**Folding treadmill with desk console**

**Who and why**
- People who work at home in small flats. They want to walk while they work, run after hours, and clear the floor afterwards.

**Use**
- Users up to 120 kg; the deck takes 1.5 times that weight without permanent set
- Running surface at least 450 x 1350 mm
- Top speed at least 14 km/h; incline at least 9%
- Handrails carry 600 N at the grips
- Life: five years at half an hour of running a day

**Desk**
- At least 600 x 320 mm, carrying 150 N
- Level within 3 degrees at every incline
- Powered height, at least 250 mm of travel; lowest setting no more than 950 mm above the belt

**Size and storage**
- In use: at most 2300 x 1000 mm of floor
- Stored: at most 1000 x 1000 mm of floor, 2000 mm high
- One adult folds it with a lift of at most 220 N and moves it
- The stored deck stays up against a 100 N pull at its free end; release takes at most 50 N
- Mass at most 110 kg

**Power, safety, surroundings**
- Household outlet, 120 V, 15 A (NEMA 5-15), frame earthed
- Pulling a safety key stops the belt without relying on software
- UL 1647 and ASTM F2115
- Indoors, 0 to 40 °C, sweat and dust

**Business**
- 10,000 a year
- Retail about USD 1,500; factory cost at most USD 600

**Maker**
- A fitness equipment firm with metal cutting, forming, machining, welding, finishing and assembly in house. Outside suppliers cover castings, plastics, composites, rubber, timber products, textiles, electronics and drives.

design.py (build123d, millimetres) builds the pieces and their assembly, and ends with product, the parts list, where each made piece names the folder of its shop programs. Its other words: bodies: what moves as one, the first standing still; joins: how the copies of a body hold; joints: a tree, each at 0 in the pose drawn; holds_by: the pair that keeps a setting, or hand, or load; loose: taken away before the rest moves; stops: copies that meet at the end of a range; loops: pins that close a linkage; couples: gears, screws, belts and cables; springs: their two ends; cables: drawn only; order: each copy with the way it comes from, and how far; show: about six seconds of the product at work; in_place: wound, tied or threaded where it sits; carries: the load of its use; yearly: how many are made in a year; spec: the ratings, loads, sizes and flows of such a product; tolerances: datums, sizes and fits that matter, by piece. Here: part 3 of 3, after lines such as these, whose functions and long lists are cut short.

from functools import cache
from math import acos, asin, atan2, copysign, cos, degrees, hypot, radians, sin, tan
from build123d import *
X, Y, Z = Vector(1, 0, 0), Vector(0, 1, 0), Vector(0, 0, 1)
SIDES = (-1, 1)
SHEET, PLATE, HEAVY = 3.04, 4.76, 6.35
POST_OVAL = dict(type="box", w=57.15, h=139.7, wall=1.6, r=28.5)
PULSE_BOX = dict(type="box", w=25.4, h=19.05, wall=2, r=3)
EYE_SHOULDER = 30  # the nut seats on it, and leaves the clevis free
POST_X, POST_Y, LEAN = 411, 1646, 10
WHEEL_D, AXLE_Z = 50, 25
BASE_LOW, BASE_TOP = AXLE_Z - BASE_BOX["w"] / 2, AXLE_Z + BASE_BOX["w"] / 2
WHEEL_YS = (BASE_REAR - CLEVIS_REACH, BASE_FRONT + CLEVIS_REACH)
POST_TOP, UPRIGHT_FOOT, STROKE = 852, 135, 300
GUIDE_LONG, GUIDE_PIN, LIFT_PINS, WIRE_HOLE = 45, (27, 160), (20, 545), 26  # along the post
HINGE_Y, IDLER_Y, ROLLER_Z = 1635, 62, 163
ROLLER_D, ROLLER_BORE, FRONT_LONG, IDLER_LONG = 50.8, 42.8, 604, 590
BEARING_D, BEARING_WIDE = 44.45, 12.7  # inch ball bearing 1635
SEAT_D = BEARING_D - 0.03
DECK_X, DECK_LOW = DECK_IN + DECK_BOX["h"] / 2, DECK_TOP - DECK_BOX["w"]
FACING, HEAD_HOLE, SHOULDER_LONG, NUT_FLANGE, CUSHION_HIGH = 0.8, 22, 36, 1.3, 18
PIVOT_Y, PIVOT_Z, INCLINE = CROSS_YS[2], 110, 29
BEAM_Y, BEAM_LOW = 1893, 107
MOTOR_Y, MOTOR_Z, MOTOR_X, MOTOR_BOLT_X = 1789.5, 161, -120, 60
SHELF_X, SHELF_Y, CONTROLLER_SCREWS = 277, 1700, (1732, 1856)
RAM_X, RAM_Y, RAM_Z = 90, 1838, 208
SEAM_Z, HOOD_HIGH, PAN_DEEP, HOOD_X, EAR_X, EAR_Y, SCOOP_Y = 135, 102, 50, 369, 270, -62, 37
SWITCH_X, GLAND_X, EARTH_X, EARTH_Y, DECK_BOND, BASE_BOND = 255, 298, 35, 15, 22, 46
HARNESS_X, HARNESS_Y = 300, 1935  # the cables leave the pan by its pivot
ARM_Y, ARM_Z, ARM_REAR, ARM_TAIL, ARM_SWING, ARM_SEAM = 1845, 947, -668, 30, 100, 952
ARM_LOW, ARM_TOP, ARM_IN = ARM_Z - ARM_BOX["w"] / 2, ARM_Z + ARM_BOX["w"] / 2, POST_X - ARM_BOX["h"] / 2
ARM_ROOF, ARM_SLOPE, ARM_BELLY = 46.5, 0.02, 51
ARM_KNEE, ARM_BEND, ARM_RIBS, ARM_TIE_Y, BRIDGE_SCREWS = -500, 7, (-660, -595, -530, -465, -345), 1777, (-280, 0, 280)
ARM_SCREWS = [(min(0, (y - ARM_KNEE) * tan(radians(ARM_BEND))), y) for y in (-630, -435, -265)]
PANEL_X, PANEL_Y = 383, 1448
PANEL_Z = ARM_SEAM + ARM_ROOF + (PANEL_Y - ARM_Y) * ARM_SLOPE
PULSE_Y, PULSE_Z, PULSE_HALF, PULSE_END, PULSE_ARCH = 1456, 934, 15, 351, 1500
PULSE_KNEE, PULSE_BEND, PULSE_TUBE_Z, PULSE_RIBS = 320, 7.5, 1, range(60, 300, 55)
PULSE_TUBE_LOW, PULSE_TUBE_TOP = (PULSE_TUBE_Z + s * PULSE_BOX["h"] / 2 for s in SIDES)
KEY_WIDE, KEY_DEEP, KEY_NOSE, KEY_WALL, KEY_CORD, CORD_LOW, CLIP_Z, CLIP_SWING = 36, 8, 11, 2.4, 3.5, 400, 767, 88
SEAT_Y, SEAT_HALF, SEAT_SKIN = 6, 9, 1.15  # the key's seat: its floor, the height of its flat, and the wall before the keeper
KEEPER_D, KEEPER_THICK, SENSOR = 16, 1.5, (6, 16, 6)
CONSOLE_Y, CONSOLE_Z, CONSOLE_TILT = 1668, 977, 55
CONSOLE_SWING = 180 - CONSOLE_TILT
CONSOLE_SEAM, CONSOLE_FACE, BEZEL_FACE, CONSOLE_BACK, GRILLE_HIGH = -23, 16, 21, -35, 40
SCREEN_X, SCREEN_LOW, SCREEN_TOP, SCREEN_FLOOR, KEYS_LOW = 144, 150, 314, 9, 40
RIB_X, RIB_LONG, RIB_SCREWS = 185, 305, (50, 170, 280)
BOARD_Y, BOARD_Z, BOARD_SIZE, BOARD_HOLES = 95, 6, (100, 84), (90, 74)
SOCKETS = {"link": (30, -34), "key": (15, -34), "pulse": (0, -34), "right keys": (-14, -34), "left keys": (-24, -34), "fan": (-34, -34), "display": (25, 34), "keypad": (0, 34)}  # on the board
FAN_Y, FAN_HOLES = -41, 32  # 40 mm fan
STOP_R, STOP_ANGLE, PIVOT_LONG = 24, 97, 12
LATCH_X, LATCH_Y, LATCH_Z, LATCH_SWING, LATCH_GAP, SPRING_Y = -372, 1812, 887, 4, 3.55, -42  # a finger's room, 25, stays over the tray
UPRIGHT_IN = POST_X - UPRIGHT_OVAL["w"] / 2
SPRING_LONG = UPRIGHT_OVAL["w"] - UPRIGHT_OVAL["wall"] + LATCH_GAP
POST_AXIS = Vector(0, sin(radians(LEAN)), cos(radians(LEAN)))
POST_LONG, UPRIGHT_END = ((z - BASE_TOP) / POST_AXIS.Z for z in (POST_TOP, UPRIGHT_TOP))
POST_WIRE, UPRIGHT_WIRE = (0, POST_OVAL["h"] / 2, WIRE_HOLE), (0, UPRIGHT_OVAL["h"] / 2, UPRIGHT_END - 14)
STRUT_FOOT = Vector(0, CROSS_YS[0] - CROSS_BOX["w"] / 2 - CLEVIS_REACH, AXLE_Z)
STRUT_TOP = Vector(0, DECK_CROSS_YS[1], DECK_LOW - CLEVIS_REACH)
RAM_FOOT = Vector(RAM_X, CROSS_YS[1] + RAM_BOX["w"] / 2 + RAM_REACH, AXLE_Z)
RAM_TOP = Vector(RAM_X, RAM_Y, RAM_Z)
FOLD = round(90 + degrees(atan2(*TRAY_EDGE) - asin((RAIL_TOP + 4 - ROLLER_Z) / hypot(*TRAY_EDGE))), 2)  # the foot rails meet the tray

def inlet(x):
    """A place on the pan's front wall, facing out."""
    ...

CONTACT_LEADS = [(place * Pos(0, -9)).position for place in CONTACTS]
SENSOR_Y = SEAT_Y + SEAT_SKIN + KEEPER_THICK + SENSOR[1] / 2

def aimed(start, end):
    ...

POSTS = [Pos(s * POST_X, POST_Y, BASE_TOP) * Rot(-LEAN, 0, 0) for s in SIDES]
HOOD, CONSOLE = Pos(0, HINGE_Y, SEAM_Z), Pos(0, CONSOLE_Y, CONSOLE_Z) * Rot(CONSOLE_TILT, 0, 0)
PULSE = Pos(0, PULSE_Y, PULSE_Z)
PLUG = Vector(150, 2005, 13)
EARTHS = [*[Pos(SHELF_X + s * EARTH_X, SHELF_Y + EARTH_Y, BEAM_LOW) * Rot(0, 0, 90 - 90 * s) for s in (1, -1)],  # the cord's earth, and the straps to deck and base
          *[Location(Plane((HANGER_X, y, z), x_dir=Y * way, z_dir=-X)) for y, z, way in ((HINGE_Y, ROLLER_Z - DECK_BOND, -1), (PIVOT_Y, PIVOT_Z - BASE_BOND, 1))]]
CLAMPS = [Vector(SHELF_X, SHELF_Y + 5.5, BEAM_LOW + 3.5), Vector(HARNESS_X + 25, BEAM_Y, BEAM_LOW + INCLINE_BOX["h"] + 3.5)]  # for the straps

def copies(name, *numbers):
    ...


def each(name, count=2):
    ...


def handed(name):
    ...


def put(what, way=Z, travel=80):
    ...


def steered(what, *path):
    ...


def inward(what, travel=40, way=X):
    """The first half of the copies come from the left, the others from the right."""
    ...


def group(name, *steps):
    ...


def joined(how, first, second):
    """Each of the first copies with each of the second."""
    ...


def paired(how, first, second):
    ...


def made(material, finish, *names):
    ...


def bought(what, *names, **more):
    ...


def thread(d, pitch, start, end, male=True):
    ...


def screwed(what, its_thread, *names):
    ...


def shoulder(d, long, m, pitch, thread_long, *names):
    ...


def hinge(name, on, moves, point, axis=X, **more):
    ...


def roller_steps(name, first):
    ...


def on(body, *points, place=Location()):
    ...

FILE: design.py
def cable(d, colour, points):
    ahead = lambda k: points[min(k + 1, len(points) - 1)][1] - points[max(k - 1, 0)][1]
    return {"d": d, "finish": f"{colour} plastic", "through": [[body, p, ahead(k).normalized()] for k, (body, p) in enumerate(points)]}

def mains():
    """Live through the switch to the controller, neutral straight to it, earth to its own screw and on to deck and base; then the motor and the incline actuator."""
    top, frame = BEAM_LOW + 60, "incline frame"
    gland = lambda *zs: on(frame, *[(0, 0, z) for z in zs], place=HOOD * inlet(GLAND_X).location)
    switch = lambda x: on(frame, (x, 0, -20), (x, 0, -32), place=HOOD * inlet(SWITCH_X).location)
    over_beam = lambda x: on(frame, (x, BEAM_Y + 45, top - 15), (x, BEAM_Y, top + 8), (x, BEAM_Y - 50, top + 10), (x, BEAM_Y - 58, top))
    lug = lambda body, k: on(body, (-12, 0, 1.5), (-20, 0, 12), place=EARTHS[k])
    ram_end = on("ram", (120, 0, 82), (130, 0, 82), place=aimed(RAM_TOP, RAM_FOOT))
    return [cable(8, "black", on("base", PLUG, PLUG + X * 40, PLUG + Vector(130, 60, -8), PLUG + Vector(155, 80, 50)) + gland(50, 25, 0, -16)),
            cable(2.5, "black", gland(-16, -30) + switch(-4)[::-1]), cable(2.5, "black", switch(4) + over_beam(SWITCH_X - 8)),
            cable(2.5, "white", gland(-16, -30) + over_beam(SHELF_X - 10)),
            cable(2.5, "green", gland(-16, -30) + over_beam(SHELF_X + EARTH_X)[:3] + on(frame, (SHELF_X + EARTH_X, SHELF_Y + 40, top + 8)) + lug(frame, 0)[::-1]),
            cable(2.5, "green", lug(frame, 1) + on(frame, *[CLAMPS[0] + Y * y for y in (5, 0, -6)], (HARNESS_X - 10, SHELF_Y - 12, ROLLER_Z), (HARNESS_X + 8, SHELF_Y - 28, ROLLER_Z + 7)) + lug("deck", 2)[::-1]),
            cable(2.5, "green", lug(frame, 1) + on(frame, (SHELF_X, SHELF_Y + 38, top + 6), (HARNESS_X + 20, BEAM_Y - 50, top + 6), *[CLAMPS[1] + Y * y for y in (-10, 0, 25)])
                  + on(frame, *[(HARNESS_X, HARNESS_Y + 4.5, z) for z in (top - 35, SEAM_Z - PAN_DEEP)]) + lug("base", 3)[::-1]),
            *[cable(2.5, colour, on(frame, (SHELF_X - 35, y, top), (SHELF_X - 50, y, top + 28), (RAM_X, y, top + 45), (MOTOR_X + 135, y, top + 46), (MOTOR_X + 120, y, MOTOR_Z + 39)))
              for colour, y in (("red", MOTOR_Y - 22), ("black", MOTOR_Y - 16))],
            cable(5, "black", on(frame, (SHELF_X - 20, MOTOR_Y, top), (SHELF_X - 34, MOTOR_Y, top + 16), (SHELF_X - 52, MOTOR_Y, top + 4)) + ram_end[::-1])]


def to_post(s, dx):
    """From the controller through the pan's floor and under the toe cover into a post."""
    top, x, low = BEAM_LOW + 60, s * HARNESS_X + dx, BASE_TOP + 4
    start = [(SHELF_X + 12 + 5 * s + dx, BEAM_Y - 58, top), (SHELF_X + 12 + 5 * s + dx, BEAM_Y - 50, top + 14)]
    across = [(SHELF_X - 50, BEAM_Y, top + 20), (RAM_X, BEAM_Y + 20, top + 10), (x + 50, HARNESS_Y, top)] if s < 0 else [(x, BEAM_Y, top + 14)]
    return (on("incline frame", *start, *across, (x, HARNESS_Y, top - 25), (x, HARNESS_Y, SEAM_Z - PAN_DEEP))
            + on("base", (x + s * 14, HARNESS_Y - 16 + dx, low + 8), (s * DECK_X, HARNESS_Y - 24 + dx, low + 2), (s * (POST_X - 36), HARNESS_Y + dx, low), (s * (POST_X - 15) + dx, HARNESS_Y - 25, low), (s * (POST_X - 15) + dx, POST_Y + 110, low))
            + on("base", (dx, POST_OVAL["h"] / 2 + 10, WIRE_HOLE), (dx, POST_OVAL["h"] / 2 - 6, WIRE_HOLE), place=POSTS[s > 0]))


def socket(name, pin=0):
    """A lead's start in a socket of the board; pin counts from its middle."""
    x, y = SOCKETS[name]
    return on("console", *[(x + 2.5 * pin, BOARD_Y + y, BOARD_Z - z) for z in (8, 20)], place=CONSOLE)


def to_arm(name, s, dy=0, pin=0):
    """From a socket of the board, along the console's bar, into an arm's cover."""
    inside = [(s * 110, 40 + dy, -8), (s * RIB_X, 18 + dy, -3), (s * 225, 10 + dy, -13), (s * 300, dy, -16), (s * 340, dy, -16)]
    return socket(name, pin) + on("console", *inside, place=CONSOLE) + on("handrail", (s * (ARM_IN - 22), CONSOLE_Y + 10, CONSOLE_Z - 12 + dy))


def signals():
    coil = [(22 * sin(radians(a)), 22 * cos(radians(a)), 114 + a / 80) for a in range(90, 1440, 90)]  # a coiled cord round the actuator, which stretches with the stroke
    link = (to_post(1, 2.2) + on("base", (0, 56, 60), (0, 54, 105), (8, 44, 115), *coil, place=POSTS[1])
            + on("uprights", (0, 40, UPRIGHT_FOOT + 5), (0, 40, UPRIGHT_END - 50), *[Vector(UPRIGHT_WIRE) + Y * y for y in (-6, 8)], place=POSTS[1])
            + on("uprights", (POST_X, ARM_Y + 42, ARM_LOW)) + on("handrail", (POST_X, ARM_Y + 40, ARM_TOP), (POST_X, ARM_Y + 15, ARM_TOP + 3), (POST_X, ARM_TIE_Y, ARM_TOP + 4), (ARM_IN - 18, CONSOLE_Y + 55, ARM_TOP))
            + to_arm("link", 1)[::-1])
    behind = lambda x: max(PULSE_KNEE - x, 0) * tan(radians(PULSE_BEND)) - PULSE_BOX["w"] / 2 - 2.3  # along the rear of the pulse bar's tube
    to_bar = lambda s, z, end: (on("handrail", (s * (ARM_IN - 18), PULSE_Y + 30, ARM_Z + 6), (s * (ARM_IN - 20), PULSE_Y - 10, ARM_Z + 3))
                                + on("handrail", *[(s * x, behind(x), z) for x in (ARM_IN - 30, PULSE_END, PULSE_KNEE, PULSE_KNEE - 20, end)], place=PULSE))
    return [*[cable(4, "black", to_post(s, -2.2) + on("base", (-2.2, 45, WIRE_HOLE), place=POSTS[s > 0])) for s in SIDES], cable(4, "grey", link),
            cable(3, "grey", socket("display") + on("console", (0, SCREEN_LOW + 38, -10), (0, SCREEN_LOW + 40, SCREEN_FLOOR), place=CONSOLE)),
            cable(3, "grey", socket("keypad") + on("console", (68, BOARD_Y + 2, -8), (70, BOARD_Y, BEZEL_FACE - 1.5), place=CONSOLE)),
            *[cable(1.2, colour, socket("fan", k / 2) + on("console", (2 * k, 0, -18), (2 * k, FAN_Y + 14, -8), (2 * k, FAN_Y + 14, CONSOLE_FACE), place=CONSOLE)) for k, colour in zip(SIDES, ("black", "red"))],
            *[cable(2, "grey", to_arm(name, s, 3.5) + on("handrail", (s * PANEL_X, PANEL_Y + 80, ARM_TOP + 4), (s * PANEL_X, PANEL_Y + 70, PANEL_Z + 70 * ARM_SLOPE))) for s, name in zip(SIDES, ("left keys", "right keys"))],
            *[cable(1.2, "grey", to_arm("key", 1, -3.5 + k * 0.7, k / 2) + to_bar(1, 2.5 + k * 0.7, 45) + on("handrail", (12, SENSOR_Y + 9, 1.5 + k), (SENSOR[0] / 2, SENSOR_Y + 7, 1.5 + k), place=PULSE)) for k in SIDES],
            *[cable(1.2, "white", to_arm("pulse", s, -6.2 + k % 2 * 1.3, k - 1.5) + to_bar(s, 5 + k % 2 * 1.4, abs(p.X) + 20) + on("handrail", (p.X + s * 4, behind(abs(p.X)), PULSE_TUBE_TOP), p - Z * 3.5, p, place=PULSE))
              for k, (s, p) in enumerate((copysign(1, p.X), p) for p in CONTACT_LEADS[::-1])]]


PAINT, DARK, GREY = "#8b9097 paint", "#4a4d53 plastic", "#a4a8ae plastic"
FACE_OUT = Vector(0, 0, 1).rotate(Axis.X, CONSOLE_TILT)
UPRIGHTS, CROSSES = handed("Upright"), ["Base cross-1", "Ram cross-1", "Base cross-2"]
MOTOR, STRUT = "treadmill motor 130 V DC 1500 W 4800 rpm, with flywheel, grooved hub, cooling fan and speed sensor", "damped gas spring 10/22, 600 N, stroke 450"
LIFT = "linear actuator 24 V 40 W, 1000 N, stroke 300, self-locking, with limit switches and position sensor"
RAM = "incline actuator 24 V 100 W, 6000 N, stroke 75, self-locking up to 10000 N at rest, with limit switches"

product = {
    "name": "Folding treadmill with desk console",
    "yearly": 10000,
    "pieces": {
        **made("mild steel S235", PAINT, "Base rail", "Base cross", "Post", "Post tie", "Clevis", "Pivot lug", "Head", "Rest", "Latch tab", "Cradle", "Shelf",
               "Deck tube", "Deck cross", "Rear leg", "Foot tube", "Idler guide", "Catch", "Arm tie", "Bearer", "Console bar", "Console rib", "Upright left", "Upright right"),
        **made("structural steel S355", PAINT, "Ram cross", "Beam", "Ram lug", "Foot lug", "Cheek", "Hanger", "Arm", "Pulse tube", "Stop collar"),
        **made("mild steel S235", "zinc steel", "Latch", "Front roller", "Idler roller", "Spacer", "Belt guide"),
        **made("steel C45", "blackened steel", "Front shaft", "Idler shaft"),
        **made("spring steel", "steel", "Latch spring"),
        **made("stainless steel 304", "stainless steel", "Contact"),
        **made("PP", DARK, "Leg cover left", "Leg cover right", "Toe cover left", "Toe cover right", "Under cover"),
        **made("PA6", DARK, "Wheel"),
        **made("PP", GREY, "Foot rail left", "Foot rail right"),
        **made("ABS", DARK, "Tray", "Bridge", "Arm top left", "Arm top right", "Arm bottom left", "Arm bottom right", "Pulse bar", "Pulse cover", "Grille", "Rear cap"),
        **made("ABS", GREY, "Console", "Console back"),
        **made("ABS", "#c0281e plastic", "Key"),
        **made("acetal (POM)", "#c0281e plastic", "Clip"),
        **made("PP V0", DARK, "Hood", "Pan"),
        **made("PA6-GF30", DARK, "Pulley"),
        **made("acetal (POM)", DARK, "Upper guide", "Lower guide"),
        **made("PVC", DARK, "Side cover left", "Side cover right"),
        **made("rubber NR", "black rubber", "Cushion", "Rear foot"),
        **made("MDF", "black paint", "Platform"),
        **made("phenolic laminate", "black plastic", "Platform facing"),
        **made("FR4", "green plastic", "Board"),
        **bought("TAPPING 4.2x13", "Tray screw", "Hood screw", "Cap screw", "Under screw", "Pulse screw"),
        **bought("TAPPING 4.2x16", "Foot screw", "Grille screw", "Guide screw"),
        **bought("TAPPING 4.2x22", "Rail screw"), **bought("TAPPING 4.2x38", "Console screw", "Bridge screw"),
        **bought("TAPPING 4.2x50", "Cover screw"), **bought("TAPPING 4.2x55", "Arm screw"),
        **bought("TAPPING 2.9x9.5", "Board screw"), **bought("TAPPING 2.9x19", "Fan screw"),
        **bought("ISO7040 M8", "Eye nut"), **bought("ISO7040 M12", "Arm nut"), **bought("ISO4032 M12", "Pivot nut"), **bought("ISO4762 M5x8", "Earth screw"),
        **bought("NYLON M16", "Hinge washer"), **bought("ISO7089 M8", "Motor washer"), **bought("NYLON M10", "Friction washer"),
        **bought("MAGNET 12x3", "Key magnet"), **bought("GLAND M16", "Cord gland"),
        **bought("FOOT 30x3", "Base pad"),  # bump stops, clear of the floor: the base rolls on its wheels, under the incline and when the folded machine is moved
        **shoulder(10, EYE_SHOULDER, 8, 1.25, 13, "Eye bolt"), **shoulder(16, 10, 12, 1.75, 18, "Pivot screw"), **shoulder(10, PIVOT_LONG, 8, 1.25, 13, "Console pivot"),
        **screwed("ISO 7045 pan head screw M4 x 10, with thread lock", thread(4, 0.7, [0, 0, 0], [0, 0, -10]), "Controller screw", "Pan screw"),
        **screwed("shoulder bolt 16 x 10, M12, low hexagon head, with thread lock", thread(12, 1.75, [0, 0, -10], [0, 0, -28]), "Hinge screw"),
        **screwed("shoulder screw 8 x 36, M6, wafer head 18, with thread lock", thread(6, 1, [0, 0, -SHOULDER_LONG], [0, 0, -SHOULDER_LONG - 16]), "Platform screw"),
        **bought("knurled flat-head rivet nut M6, for a 9 mm hole", "Rivet nut", material="cold-heading steel C10C", finish="zinc steel", threads=[thread(6, 1, [0, 0, -4], [0, 0, -14], False)]),
        **screwed("ISO 4762 cap screw M6 x 6, with thread lock", thread(6, 1, [0, 0, 0], [0, 0, -6]), "Stop screw"),
        **screwed("DIN 912 cap screw M6 x 60, fully threaded, with locking patch", thread(6, 1, [0, 0, 0], [0, 0, -60]), "Tension screw"),
        **screwed("low-head socket shoulder screw 8 x 5, M6, with thread lock", thread(6, 1, [0, 0, -5], [0, 0, -12]), "Latch screw"),
        **screwed("ISO 4762 cap screw M8 x 16, with thread lock", thread(8, 1.25, [0, 0, 0], [0, 0, -16]), "Motor bolt"),
        **screwed("button head socket bolt M12 x 65, of ISO 7380 form, part threaded", thread(12, 1.75, [0, 0, -35], [0, 0, -65]), "Arm bolt"),
        **bought("nylon spacer 13 x 28 x 6.5", "Arm washer", material="PA6", finish="white plastic"),
        **bought("two disc springs DIN 2093 A25 nested, 25 x 12.2 x 1.5, 5800 N", "Arm disc spring", material="spring steel", finish="blackened steel"),  # drawn as one ring, 0.4 under their free height
        **bought("three disc springs DIN 2093 A20 in series, 20 x 10.2 x 1.1, 1500 N", "Disc spring", material="spring steel", finish="blackened steel"),  # drawn as one ring, 1 mm under their free height
        **bought("DIN 988 shim ring 20 x 28 x 1.5", "Idler shim", material="mild steel S235", finish="steel"),
        **bought("spring steel U-nut for a 4.2 tapping screw", "Hood clip", material="spring steel", finish="blackened steel", flexible=True),
        **bought("grommet for a 12 mm hole, 9 mm bore", "Post grommet", "Upright grommet", material="rubber", finish="black rubber"),
        **bought("self-adhesive cable clamp for 2.5 mm wire", "Cable clamp", material="PA6", finish=DARK),
        **bought("ring terminal M5 with serrated lock washer", "Earth lug", material="brass C260", finish="zinc steel"),
        **bought("ISO 8752 spring pin 6 x 45", "Guide pin", material="spring steel", finish="blackened steel"),
        **bought("ASME B18.8.2 spring pin 5/16 x 2 1/4 in", "Foot pin", material="spring steel", finish="blackened steel"),
        **bought("ASME B18.8.2 spring pin 5/16 x 1 1/2 in", "Rod pin", material="spring steel", finish="blackened steel"),
        **bought("ball bearing 1635-2RS, 19.05 x 44.45 x 12.7", "Bearing outer", "Bearing inner", material="bearing steel 100Cr6", finish="steel"),
        **bought(LIFT, "Lift actuator", material="aluminium 6061-T6", finish="aluminium", grams=1200), **bought(LIFT, "Lift rod", material="aluminium 6061-T6", finish="aluminium"),
        **bought(RAM, "Incline actuator", material="mild steel S235", finish="zinc steel", grams=2300),
        **bought(RAM, "Incline rod", material="mild steel S235", finish="zinc steel", grams=300),
        **bought(STRUT, "Gas spring", material="mild steel S235", finish="black paint", grams=550), **bought(STRUT, "Gas rod", material="steel C45", finish="chrome"),
        **bought(MOTOR, "Motor", material="mild steel S235", finish="black paint", grams=7500,
                 threads=[thread(8, 1.25, [s * MOTOR_BOLT_X, 0, BEAM_LOW - MOTOR_Z], [s * MOTOR_BOLT_X, 0, BEAM_LOW - MOTOR_Z + 14], False) for s in SIDES]),
        **bought(MOTOR, "Flywheel", material="cast iron", finish="steel", grams=2800),
        **bought("ribbed belt 8 PJ 483", "Drive belt", material="rubber", finish="black rubber"),
        **bought("treadmill belt 500 x 3306 x 1.6, with a silicone-lubricated back", "Walking belt", material="rubber", finish="#2b2b2d rubber", grams=3200),
        **bought("motor controller 120 V 15 A, with fuse, mains filter, a motor relay whose 12 V coil is fed through the safety key, isolated 12 V power supply for the console and 24 V actuator drivers", "Controller", material="aluminium 6061-T6", finish="aluminium", grams=700),
        **bought("power switch 125 V 15 A with circuit breaker, M20 bush", "Power switch", material="PA6 V0", finish=DARK, threads=[thread(20, 1.5, [0, 0, 0], [0, 0, -12])]),
        **bought("plug NEMA 5-15P 125 V 15 A, on its three-core cord", "Plug", material="PVC", finish="black plastic"),
        **bought("lock nut M20 x 1.5", "Switch nut", material="PA6", finish=DARK, threads=[thread(20, 1.5, [0, 0, 0], [0, 0, 4], False)]),
        **bought("lock nut M16 x 1.5", "Gland nut", material="PA6", finish=DARK, threads=[thread(16, 1.5, [0, 0, 0], [0, 0, 4], False)]),
        **bought("self-adhesive membrane keypad 31 x 186", "Arm keypad", material="PET", finish=GREY),
        **bought("self-adhesive membrane keypad 280 x 110", "Keypad", material="PET", finish=DARK),
        **bought("LCD module 5 V, 272 x 150, with backlight and I2C driver, on foam tape", "Display", material="glass", finish="#223038 plastic", grams=300),
        **bought("fan 12 V 1 W, 40 x 40 x 10", "Fan", material="PBT-GF30", finish=DARK, grams=15),
        **bought("reed switch 0.5 A, normally open, in a case 6 x 6 x 16", "Key sensor", material="PBT-GF30", finish=DARK, grams=1),  # it lies along the magnet's axis
        **bought("steel strike disc for magnets, 16 x 1.5", "Key keeper", material="mild steel S235", finish="zinc steel"),
    },

    "bodies": {
        "base": each("Base rail"),
        **{f"wheel {k}": [f"Wheel-{k}"] for k in range(1, 5)},
        "uprights": UPRIGHTS + each("Head") + each("Rest") + each("Lower guide") + each("Guide pin") + each("Lift rod") + each("Rod pin") + each("Arm bolt") + each("Arm nut")
        + each("Arm washer", 4) + each("Arm disc spring") + ["Latch tab-1", "Latch screw-1", "Latch spring-1", "Upright grommet-1"],
        "latch": ["Latch-1"],
        "incline frame": each("Cheek") + each("Ram lug") + each("Pivot screw") + each("Pivot nut") + each("Hinge washer", 4) + each("Motor bolt") + each("Motor washer") + each("Controller screw") + each("Pan screw", 4)
        + each("Hood screw", 4) + each("Hood clip", 4) + each("Earth lug") + each("Earth screw") + each("Cable clamp")
        + ["Beam-1", "Cradle-1", "Shelf-1", "Motor-1", "Drive belt-1", "Controller-1", "Pan-1", "Hood-1", "Power switch-1", "Switch nut-1", "Cord gland-1", "Gland nut-1", "Eye bolt-8", "Eye nut-8"],
        "ram": ["Incline actuator-1"], "ram rod": ["Incline rod-1"], "strut": ["Gas spring-1"], "strut rod": ["Gas rod-1"], "rotor": ["Flywheel-1"],
        "deck": each("Deck tube") + each("Deck cross", 4) + each("Rear leg") + each("Hanger") + each("Idler guide") + each("Hinge screw") + each("Bearing inner", 4) + each("Spacer") + each("Idler shim") + each("Tension screw") + each("Cushion", 8)
        + each("Platform screw", 8) + each("Rivet nut", 8) + each("Belt guide") + each("Guide screw", 4) + each("Rail screw", 8) + each("Cap screw", 4) + each("Rear foot") + each("Foot screw", 4) + each("Under screw", 6) + handed("Side cover") + handed("Foot rail")
        + ["Catch-1", "Front shaft-1", "Idler shaft-1", "Walking belt-1", "Platform-1", "Platform facing-1", "Foot tube-1", "Rear cap-1", "Under cover-1", "Clevis-6", "Eye bolt-7", "Eye nut-7", "Earth lug-3", "Earth screw-3"],
        "front roller": ["Front roller-1", "Pulley-1"] + copies("Bearing outer", 1, 2),
        "idler": ["Idler roller-1"] + copies("Bearing outer", 3, 4),
        "handrail": each("Arm") + each("Bearer") + each("Arm screw", 6) + each("Arm keypad") + each("Bridge screw", 3) + each("Pulse screw", 6) + each("Contact", 4) + each("Stop screw", 4)
        + handed("Arm top") + handed("Arm bottom") + ["Arm tie-1", "Bridge-1", "Pulse tube-1", "Pulse bar-1", "Pulse cover-1", "Key sensor-1", "Key keeper-1"],
        "key": ["Key-1", "Key magnet-1"], "clip": ["Clip-1"],
        "console": each("Console rib") + each("Stop collar") + each("Friction washer") + each("Disc spring") + each("Console pivot") + each("Console screw", 6) + each("Grille screw", 4) + each("Fan screw")
        + each("Board screw", 4) + ["Console bar-1", "Console-1", "Console back-1", "Grille-1", "Fan-1", "Board-1", "Display-1", "Keypad-1"],
    },
    "joins": [  # the welds are MIG fillets
        *joined("weld", CROSSES, each("Base rail")), *paired("weld", each("Post"), each("Base rail")), *joined("weld", ["Post tie-1"], each("Post")),
        *paired("weld", each("Clevis", 6), copies("Base rail", 1, 1, 2, 2) + CROSSES[:1] + ["Deck cross-2"]), *joined("weld", each("Pivot lug"), CROSSES[2:]), *joined("weld", each("Foot lug"), ["Ram cross-1"]),
        *paired("weld", each("Head"), UPRIGHTS), *paired("weld", each("Rest"), each("Head")), ["Latch tab-1", UPRIGHTS[0], "weld"],
        *joined("weld", each("Cheek") + each("Ram lug") + ["Cradle-1", "Shelf-1"], ["Beam-1"]),
        *joined("weld", each("Rear leg"), ["Deck cross-4", "Foot tube-1"]), *paired("crimp", each("Rivet nut", 8), ["Deck tube-1"] * 4 + ["Deck tube-2"] * 4),
        *joined("weld", each("Deck cross", 4), each("Deck tube")), *paired("weld", each("Hanger") + each("Idler guide") + ["Catch-1"], each("Deck tube") * 3),
        *paired("weld", ["Arm tie-1"] * 2 + each("Bearer") + ["Pulse tube-1"] * 2, each("Arm") * 3), *joined("weld", each("Console rib") + each("Stop collar"), ["Console bar-1"]),
        *paired("press", each("Guide pin") + each("Rod pin") + each("Foot pin"), UPRIGHTS * 2 + each("Post")),
        *paired("press", each("Guide pin") + each("Rod pin") + each("Foot pin"), each("Lower guide") + each("Lift rod") + each("Lift actuator")),
        *paired("press", each("Bearing outer", 4), copies("Front roller", 1, 1) + copies("Idler roller", 1, 1)),
        ["Pulley-1", "Front roller-1", "press"],  # on the roller's knurl
        *paired("glue", each("Base pad") + each("Arm keypad"), each("Base rail") + handed("Arm top")), *joined("glue", each("Contact", 4), ["Pulse cover-1"]),
        *joined("glue", ["Display-1", "Keypad-1"], ["Console-1"]), ["Key magnet-1", "Key-1", "glue"], *joined("glue", ["Key sensor-1", "Key keeper-1"], ["Pulse bar-1"]), ["Platform facing-1", "Platform-1", "glue"],
        *paired("glue", each("Cable clamp"), ["Shelf-1", "Beam-1"]),
    ],
    "joints": [
        *[hinge(f"wheel {k + 1}", "base", f"wheel {k + 1}", [SIDES[k // 2] * POST_X, WHEEL_YS[k % 2], AXLE_Z]) for k in range(4)],
        {"name": "height", "type": "slide", "on": "base", "moves": "uprights", "at": [POST_X, POST_Y, BASE_TOP], "axis": POST_AXIS, "range": [0, STROKE], "holds_by": ["Lift actuator-2", "Lift rod-2"]},
        hinge("latch", "uprights", "latch", [LATCH_X, LATCH_Y, LATCH_Z], -Z, range=[0, LATCH_SWING]),
        hinge("handrail", "uprights", "handrail", [0, ARM_Y, ARM_Z], -X, range=[0, ARM_SWING], after={"console": CONSOLE_SWING}, holds_by=["Arm washer-4", "Arm-2"]),
        hinge("console", "handrail", "console", [0, CONSOLE_Y, CONSOLE_Z], range=[0, CONSOLE_SWING], holds_by=["Friction washer-2", "Bearer-2"]),
        {"name": "key", "type": "slide", "on": "handrail", "moves": "key", "at": [0, PULSE_Y, PULSE_Z], "axis": -Y, "range": [0, 60], "loose": True},
        hinge("lanyard", "key", "clip", [0, PULSE_Y - 12, PULSE_Z - 25], slack=True),  # the clip hangs on a limp cord
        hinge("incline", "base", "incline frame", [0, PIVOT_Y, PIVOT_Z], -X, range=[0, INCLINE], holds_by=["Incline actuator-1", "Incline rod-1"]),  # to a slope of 10%
        hinge("ram", "incline frame", "ram", RAM_TOP),
        {"name": "ram stroke", "type": "slide", "on": "ram", "moves": "ram rod", "at": RAM_TOP, "axis": (RAM_FOOT - RAM_TOP).normalized()},
        # As the incline frame rises, this hinge also turns back by up to 35 degrees, so that the rear feet stay on the floor; the range is that of the level deck
        hinge("fold", "incline frame", "deck", [0, HINGE_Y, ROLLER_Z], -X, range=[0, FOLD], after={"incline": 0, "console": CONSOLE_SWING, "handrail": ARM_SWING, "lanyard": CLIP_SWING, "latch": LATCH_SWING}),  # going up, the catch itself pushes the latch aside
        hinge("strut", "deck", "strut", STRUT_TOP),
        {"name": "strut stroke", "type": "slide", "on": "strut", "moves": "strut rod", "at": STRUT_TOP, "axis": (STRUT_FOOT - STRUT_TOP).normalized()},
        hinge("motor", "incline frame", "rotor", [0, MOTOR_Y, MOTOR_Z]),
        hinge("front roller", "deck", "front roller", [0, HINGE_Y, ROLLER_Z]),
        hinge("idler", "deck", "idler", [0, IDLER_Y, ROLLER_Z]),
    ],
    "loops": [{"between": ["ram rod", "base"], "at": RAM_FOOT, "axis": X}, {"between": ["strut rod", "base"], "at": STRUT_FOOT, "axis": X}],
    "couples": [{"follows": "front roller", "drive": "motor", "between": ["Pulley-1", "Flywheel-1"], "belt": "Drive belt-1"},
                {"follows": "idler", "drive": "front roller", "between": ["Idler roller-1", "Front roller-1"], "belt": "Walking belt-1"}],
    "stops": [{"joint": "console", "at": 0, "between": ["Stop collar-2", "Stop screw-3"]}, {"joint": "console", "at": CONSOLE_SWING, "between": ["Stop collar-2", "Stop screw-4"]},
              *[{"joint": "handrail", "at": a, "between": ["Arm-2", "Rest-2"]} for a in (0, ARM_SWING)],
              *[{"joint": "latch", "at": a, "between": ["Latch-1", UPRIGHTS[0]]} for a in (0, LATCH_SWING)],
              {"joint": "fold", "at": FOLD, "between": ["Foot rail right-1", "Tray-1"]}],
    "springs": [{"copy": "Latch spring-1", "from": ["uprights", [LATCH_GAP - UPRIGHT_IN - SPRING_LONG, LATCH_Y + SPRING_Y, LATCH_Z + PLATE / 2]],
                 "to": ["latch", [LATCH_GAP - UPRIGHT_IN, LATCH_Y + SPRING_Y, LATCH_Z + PLATE / 2]]}],
    "cables": [*mains(), *signals(),
               cable(2, "#c0281e", on("key", (0, SEAT_Y - KEY_NOSE, KEY_CORD), (0, -12, -2), (0, -12, -25), place=PULSE)
                     + on("clip", (-2, -18, CLIP_Z), (-9, -11, CORD_LOW + 50), (0, -10, CORD_LOW), (9, -9, CORD_LOW + 50), (0, -9, CLIP_Z - 18), place=Pos(0, PULSE_Y)))],
    "order": [
        {"put": ["Base rail-1"]}, put(CROSSES), put("Base rail-2", X), put(each("Post")), put("Post tie-1"),
        put(copies("Clevis", 1, 3, 5), -Y), put(copies("Clevis", 2, 4), Y), put(each("Pivot lug") + each("Foot lug")),
        put(each("Wheel", 4)), put(each("Eye bolt", 4), X, 60), put(each("Eye nut", 4), -X, 20), put(each("Base pad"), -Z), put(each("Post grommet"), POST_AXIS.cross(X), 20), put("Earth lug-4", -X), put("Earth screw-4", -X),
        group("left upright", {"put": UPRIGHTS[:1]}, put("Latch tab-1", X), put("Head-1"), put("Rest-1")),
        group("right upright", {"put": UPRIGHTS[1:]}, put("Head-2"), put("Rest-2")),
        *[group(f"lift {k}", {"put": [f"Lift actuator-{k}", f"Lift rod-{k}"]}) for k in (1, 2)],
        group("columns", {"put": ["Tray-1"]}, put(["@left upright", "@right upright"], POST_AXIS, 850), put(each("Upper guide"), -POST_AXIS, 750), put(each("Lower guide"), -POST_AXIS),
              *inward(each("Guide pin"), 60), put(["@lift 1", "@lift 2"], -POST_AXIS, 450), *inward(each("Rod pin"), 50)),
        put("@columns", POST_AXIS, 900), *inward(each("Foot pin"), 70), put(each("Tray screw", 3)), put("Upright grommet-1", POST_AXIS.cross(X), 20),
        steered(handed("Toe cover"), Z * 16, POST_AXIS * 60, Y * 200), steered(handed("Leg cover"), Z * 70, Y * -100), put(each("Cover screw", 8), -Z),
        group("incline frame", {"put": ["Beam-1"]}, *inward(each("Cheek")), put(each("Ram lug")), put(["Cradle-1", "Shelf-1"], -Z),
              put(["Motor-1", "Flywheel-1"], Z, 150), put(each("Motor washer"), -Z), put(each("Motor bolt"), -Z), put(["Controller-1", *each("Cable clamp"), *each("Earth lug")]), put(each("Controller screw") + each("Earth screw")),
              put("Pan-1", -Z), put(each("Pan screw", 4), -Z), put(["Power switch-1", "Cord gland-1"], inlet(SWITCH_X).z_dir, 40), steered(["Switch nut-1", "Gland nut-1"], inlet(SWITCH_X).z_dir * -20, Z * 120)),
        group("front roller", *roller_steps("Front roller-1", 1), put("Pulley-1", -X), put("Front shaft-1", X, 700), *inward(each("Spacer"))),
        group("idler", *roller_steps("Idler roller-1", 3)),
        group("belt set", {"put": ["Platform-1"]}, put("Platform facing-1"), put("Walking belt-1", X, 700), put(["@front roller", "@idler"], -X, 700), put(each("Belt guide"), -Z), put(each("Guide screw", 4), -Z)),
        group("deck", {"put": ["Deck tube-1"]}, put(each("Deck cross", 4)), put("Deck tube-2", X), put(each("Hanger") + each("Rear leg") + ["Clevis-6", "Catch-1"], -Z, 150), put("Foot tube-1", -Z), put(each("Idler guide")), put(each("Rivet nut", 8)),
              put("Earth lug-3", -X), put("Earth screw-3", -X), put(handed("Side cover"), Z, 80), put(each("Cushion", 8)), put("@belt set", Z, 120), put(each("Platform screw", 8)),
              put(each("Idler shim")), put("Idler shaft-1", X, 700), put(each("Tension screw"), -Y),
              put(handed("Foot rail")), put(each("Rail screw", 8), -Z), put("Rear cap-1", -Z, 120), put(each("Cap screw", 4) + each("Rear foot"), -Z), put(each("Foot screw", 4), -Z),
              put("Under cover-1", -Z), put(each("Under screw", 6), -Z)),
        group("chassis", {"put": ["@incline frame"]}, put("@deck", Z, 200),
              {"put": ["Drive belt-1"], "in_place": "threaded"},  # the endless belt has hung on the front roller since the belt set went in
              put(copies("Hinge washer", 3, 4)), *inward(each("Hinge screw"))),
        steered("@chassis", Z * 150, Y * -900), put(each("Hinge washer") + each("Pivot nut")), *[steered(f"Pivot screw-{k}", X * way, Z * 150) for k, way in ((1, 30), (2, -30))],
        steered(["Incline actuator-1", "Incline rod-1"], Z * 40 - Y * 10, Z * 220), steered("Eye bolt-8", X * 60, Z * 60), steered("Eye nut-8", X * -20, Z * 60),
        steered("Eye bolt-6", X * 60, Z * -60), steered("Eye nut-6", X * -20, Z * -60),
        steered(["Gas spring-1", "Gas rod-1"], Z * -100), put(copies("Eye bolt", 5, 7), X, 60), put(copies("Eye nut", 5, 7), -X, 20),
        group("hood", {"put": ["Hood-1"]}, put(each("Hood clip", 4), -Z)), steered("@hood", Z * 130, Y * 600), *inward(each("Hood screw", 4), 14),
        group("console frame", {"put": ["Console bar-1"]}, put(each("Console rib"), -FACE_OUT), *inward(each("Stop collar"))),
        group("console", {"put": ["Console-1"]}, put(["Display-1", "Keypad-1", "Fan-1"], FACE_OUT), put(each("Fan screw"), FACE_OUT), put("Grille-1", FACE_OUT),
              put(each("Grille screw", 4) + ["Board-1"], -FACE_OUT), put(each("Board screw", 4), -FACE_OUT), put("@console frame", -FACE_OUT), put("Console back-1", -FACE_OUT), put(each("Console screw", 6), -FACE_OUT)),
        group("handrail", {"put": ["Arm-1"]}, put(["Arm tie-1", "Pulse tube-1"]), put("Arm-2", X), put(each("Bearer")),
              put("Bridge-1"), put(each("Bridge screw", 3), -Z), put("Pulse bar-1", -Z), put("Key keeper-1"), put("Key sensor-1"), put("Pulse cover-1"), put(each("Pulse screw", 6), -Z), put(each("Contact", 4)),
              put("@console", Z, 120), put(each("Friction washer")), *inward(each("Disc spring")), *inward(each("Console pivot")),
              *[steered(copies("Stop screw", k, k + 1), X * way, Z * 60) for k, way in ((1, 16), (3, -16))]),
        put("@handrail", Z, 120), put(each("Arm washer", 4)), *inward(each("Arm bolt"), 70), *[steered(f"{name}-{k}", X * way, Y * 150) for name, out in (("Arm disc spring", 25), ("Arm nut", 18)) for k, way in ((1, out), (2, -out))],
        steered(handed("Arm bottom"), Z * -28, Y * -800), put(handed("Arm top")), put(each("Arm screw", 6), -Z), put(each("Arm keypad")),
        steered("Latch spring-1", X * 60), put("Latch-1", X, 40), steered("Latch screw-1", Z * -15, X * 60),
        group("key", {"put": ["Key-1"]}, put("Key magnet-1", Y)), put(["@key", "Clip-1"], -Y), put("Plug-1", Y),
    ],
    "show": [{"move": {"motor": 2160}, "seconds": 1.5, "steady": True}, {"move": {"console": CONSOLE_SWING}, "seconds": 0.8}, {"move": {"height": STROKE}, "seconds": 1},
             {"move": {"height": 0, "key": 60}, "seconds": 0.7}, {"move": {"handrail": ARM_SWING, "lanyard": CLIP_SWING, "latch": LATCH_SWING}, "seconds": 0.8}, {"move": {"fold": FOLD, "incline": 0}, "seconds": 1.5}, {"move": {"latch": 0}, "seconds": 0.3}],
    "carries": [{"on": ["Platform-1"], "newtons": 1335}],
    "spec": {"size": [2050, 890, None], "volts": 120, "watts": 1800,
             "work": [{"drive": "height", "by": "motor", "out": "height", "travel": STROKE, "newtons": 500, "rated": 2000}],
             "loads": [{"on": "Arm top right-1", "newtons": 670, "at": [POST_X + ARM_SCREWS[0][0], ARM_Y - 645, ARM_SEAM + ARM_ROOF - 645 * ARM_SLOPE]},  # half the user, on the grip's end
                       {"on": "Console back-1", "newtons": 200}, {"on": "Pulse bar-1", "newtons": 450}, {"on": "Pulse tube-1", "newtons": 670}]},
    "tolerances": {name: {"features": [{"at": [SEAT_D / 2, 0, s * (long - BEARING_WIDE) / 2], "size": "JS6"} for s in SIDES]} for name, long in (("Front roller", FRONT_LONG), ("Idler roller", IDLER_LONG))},
}
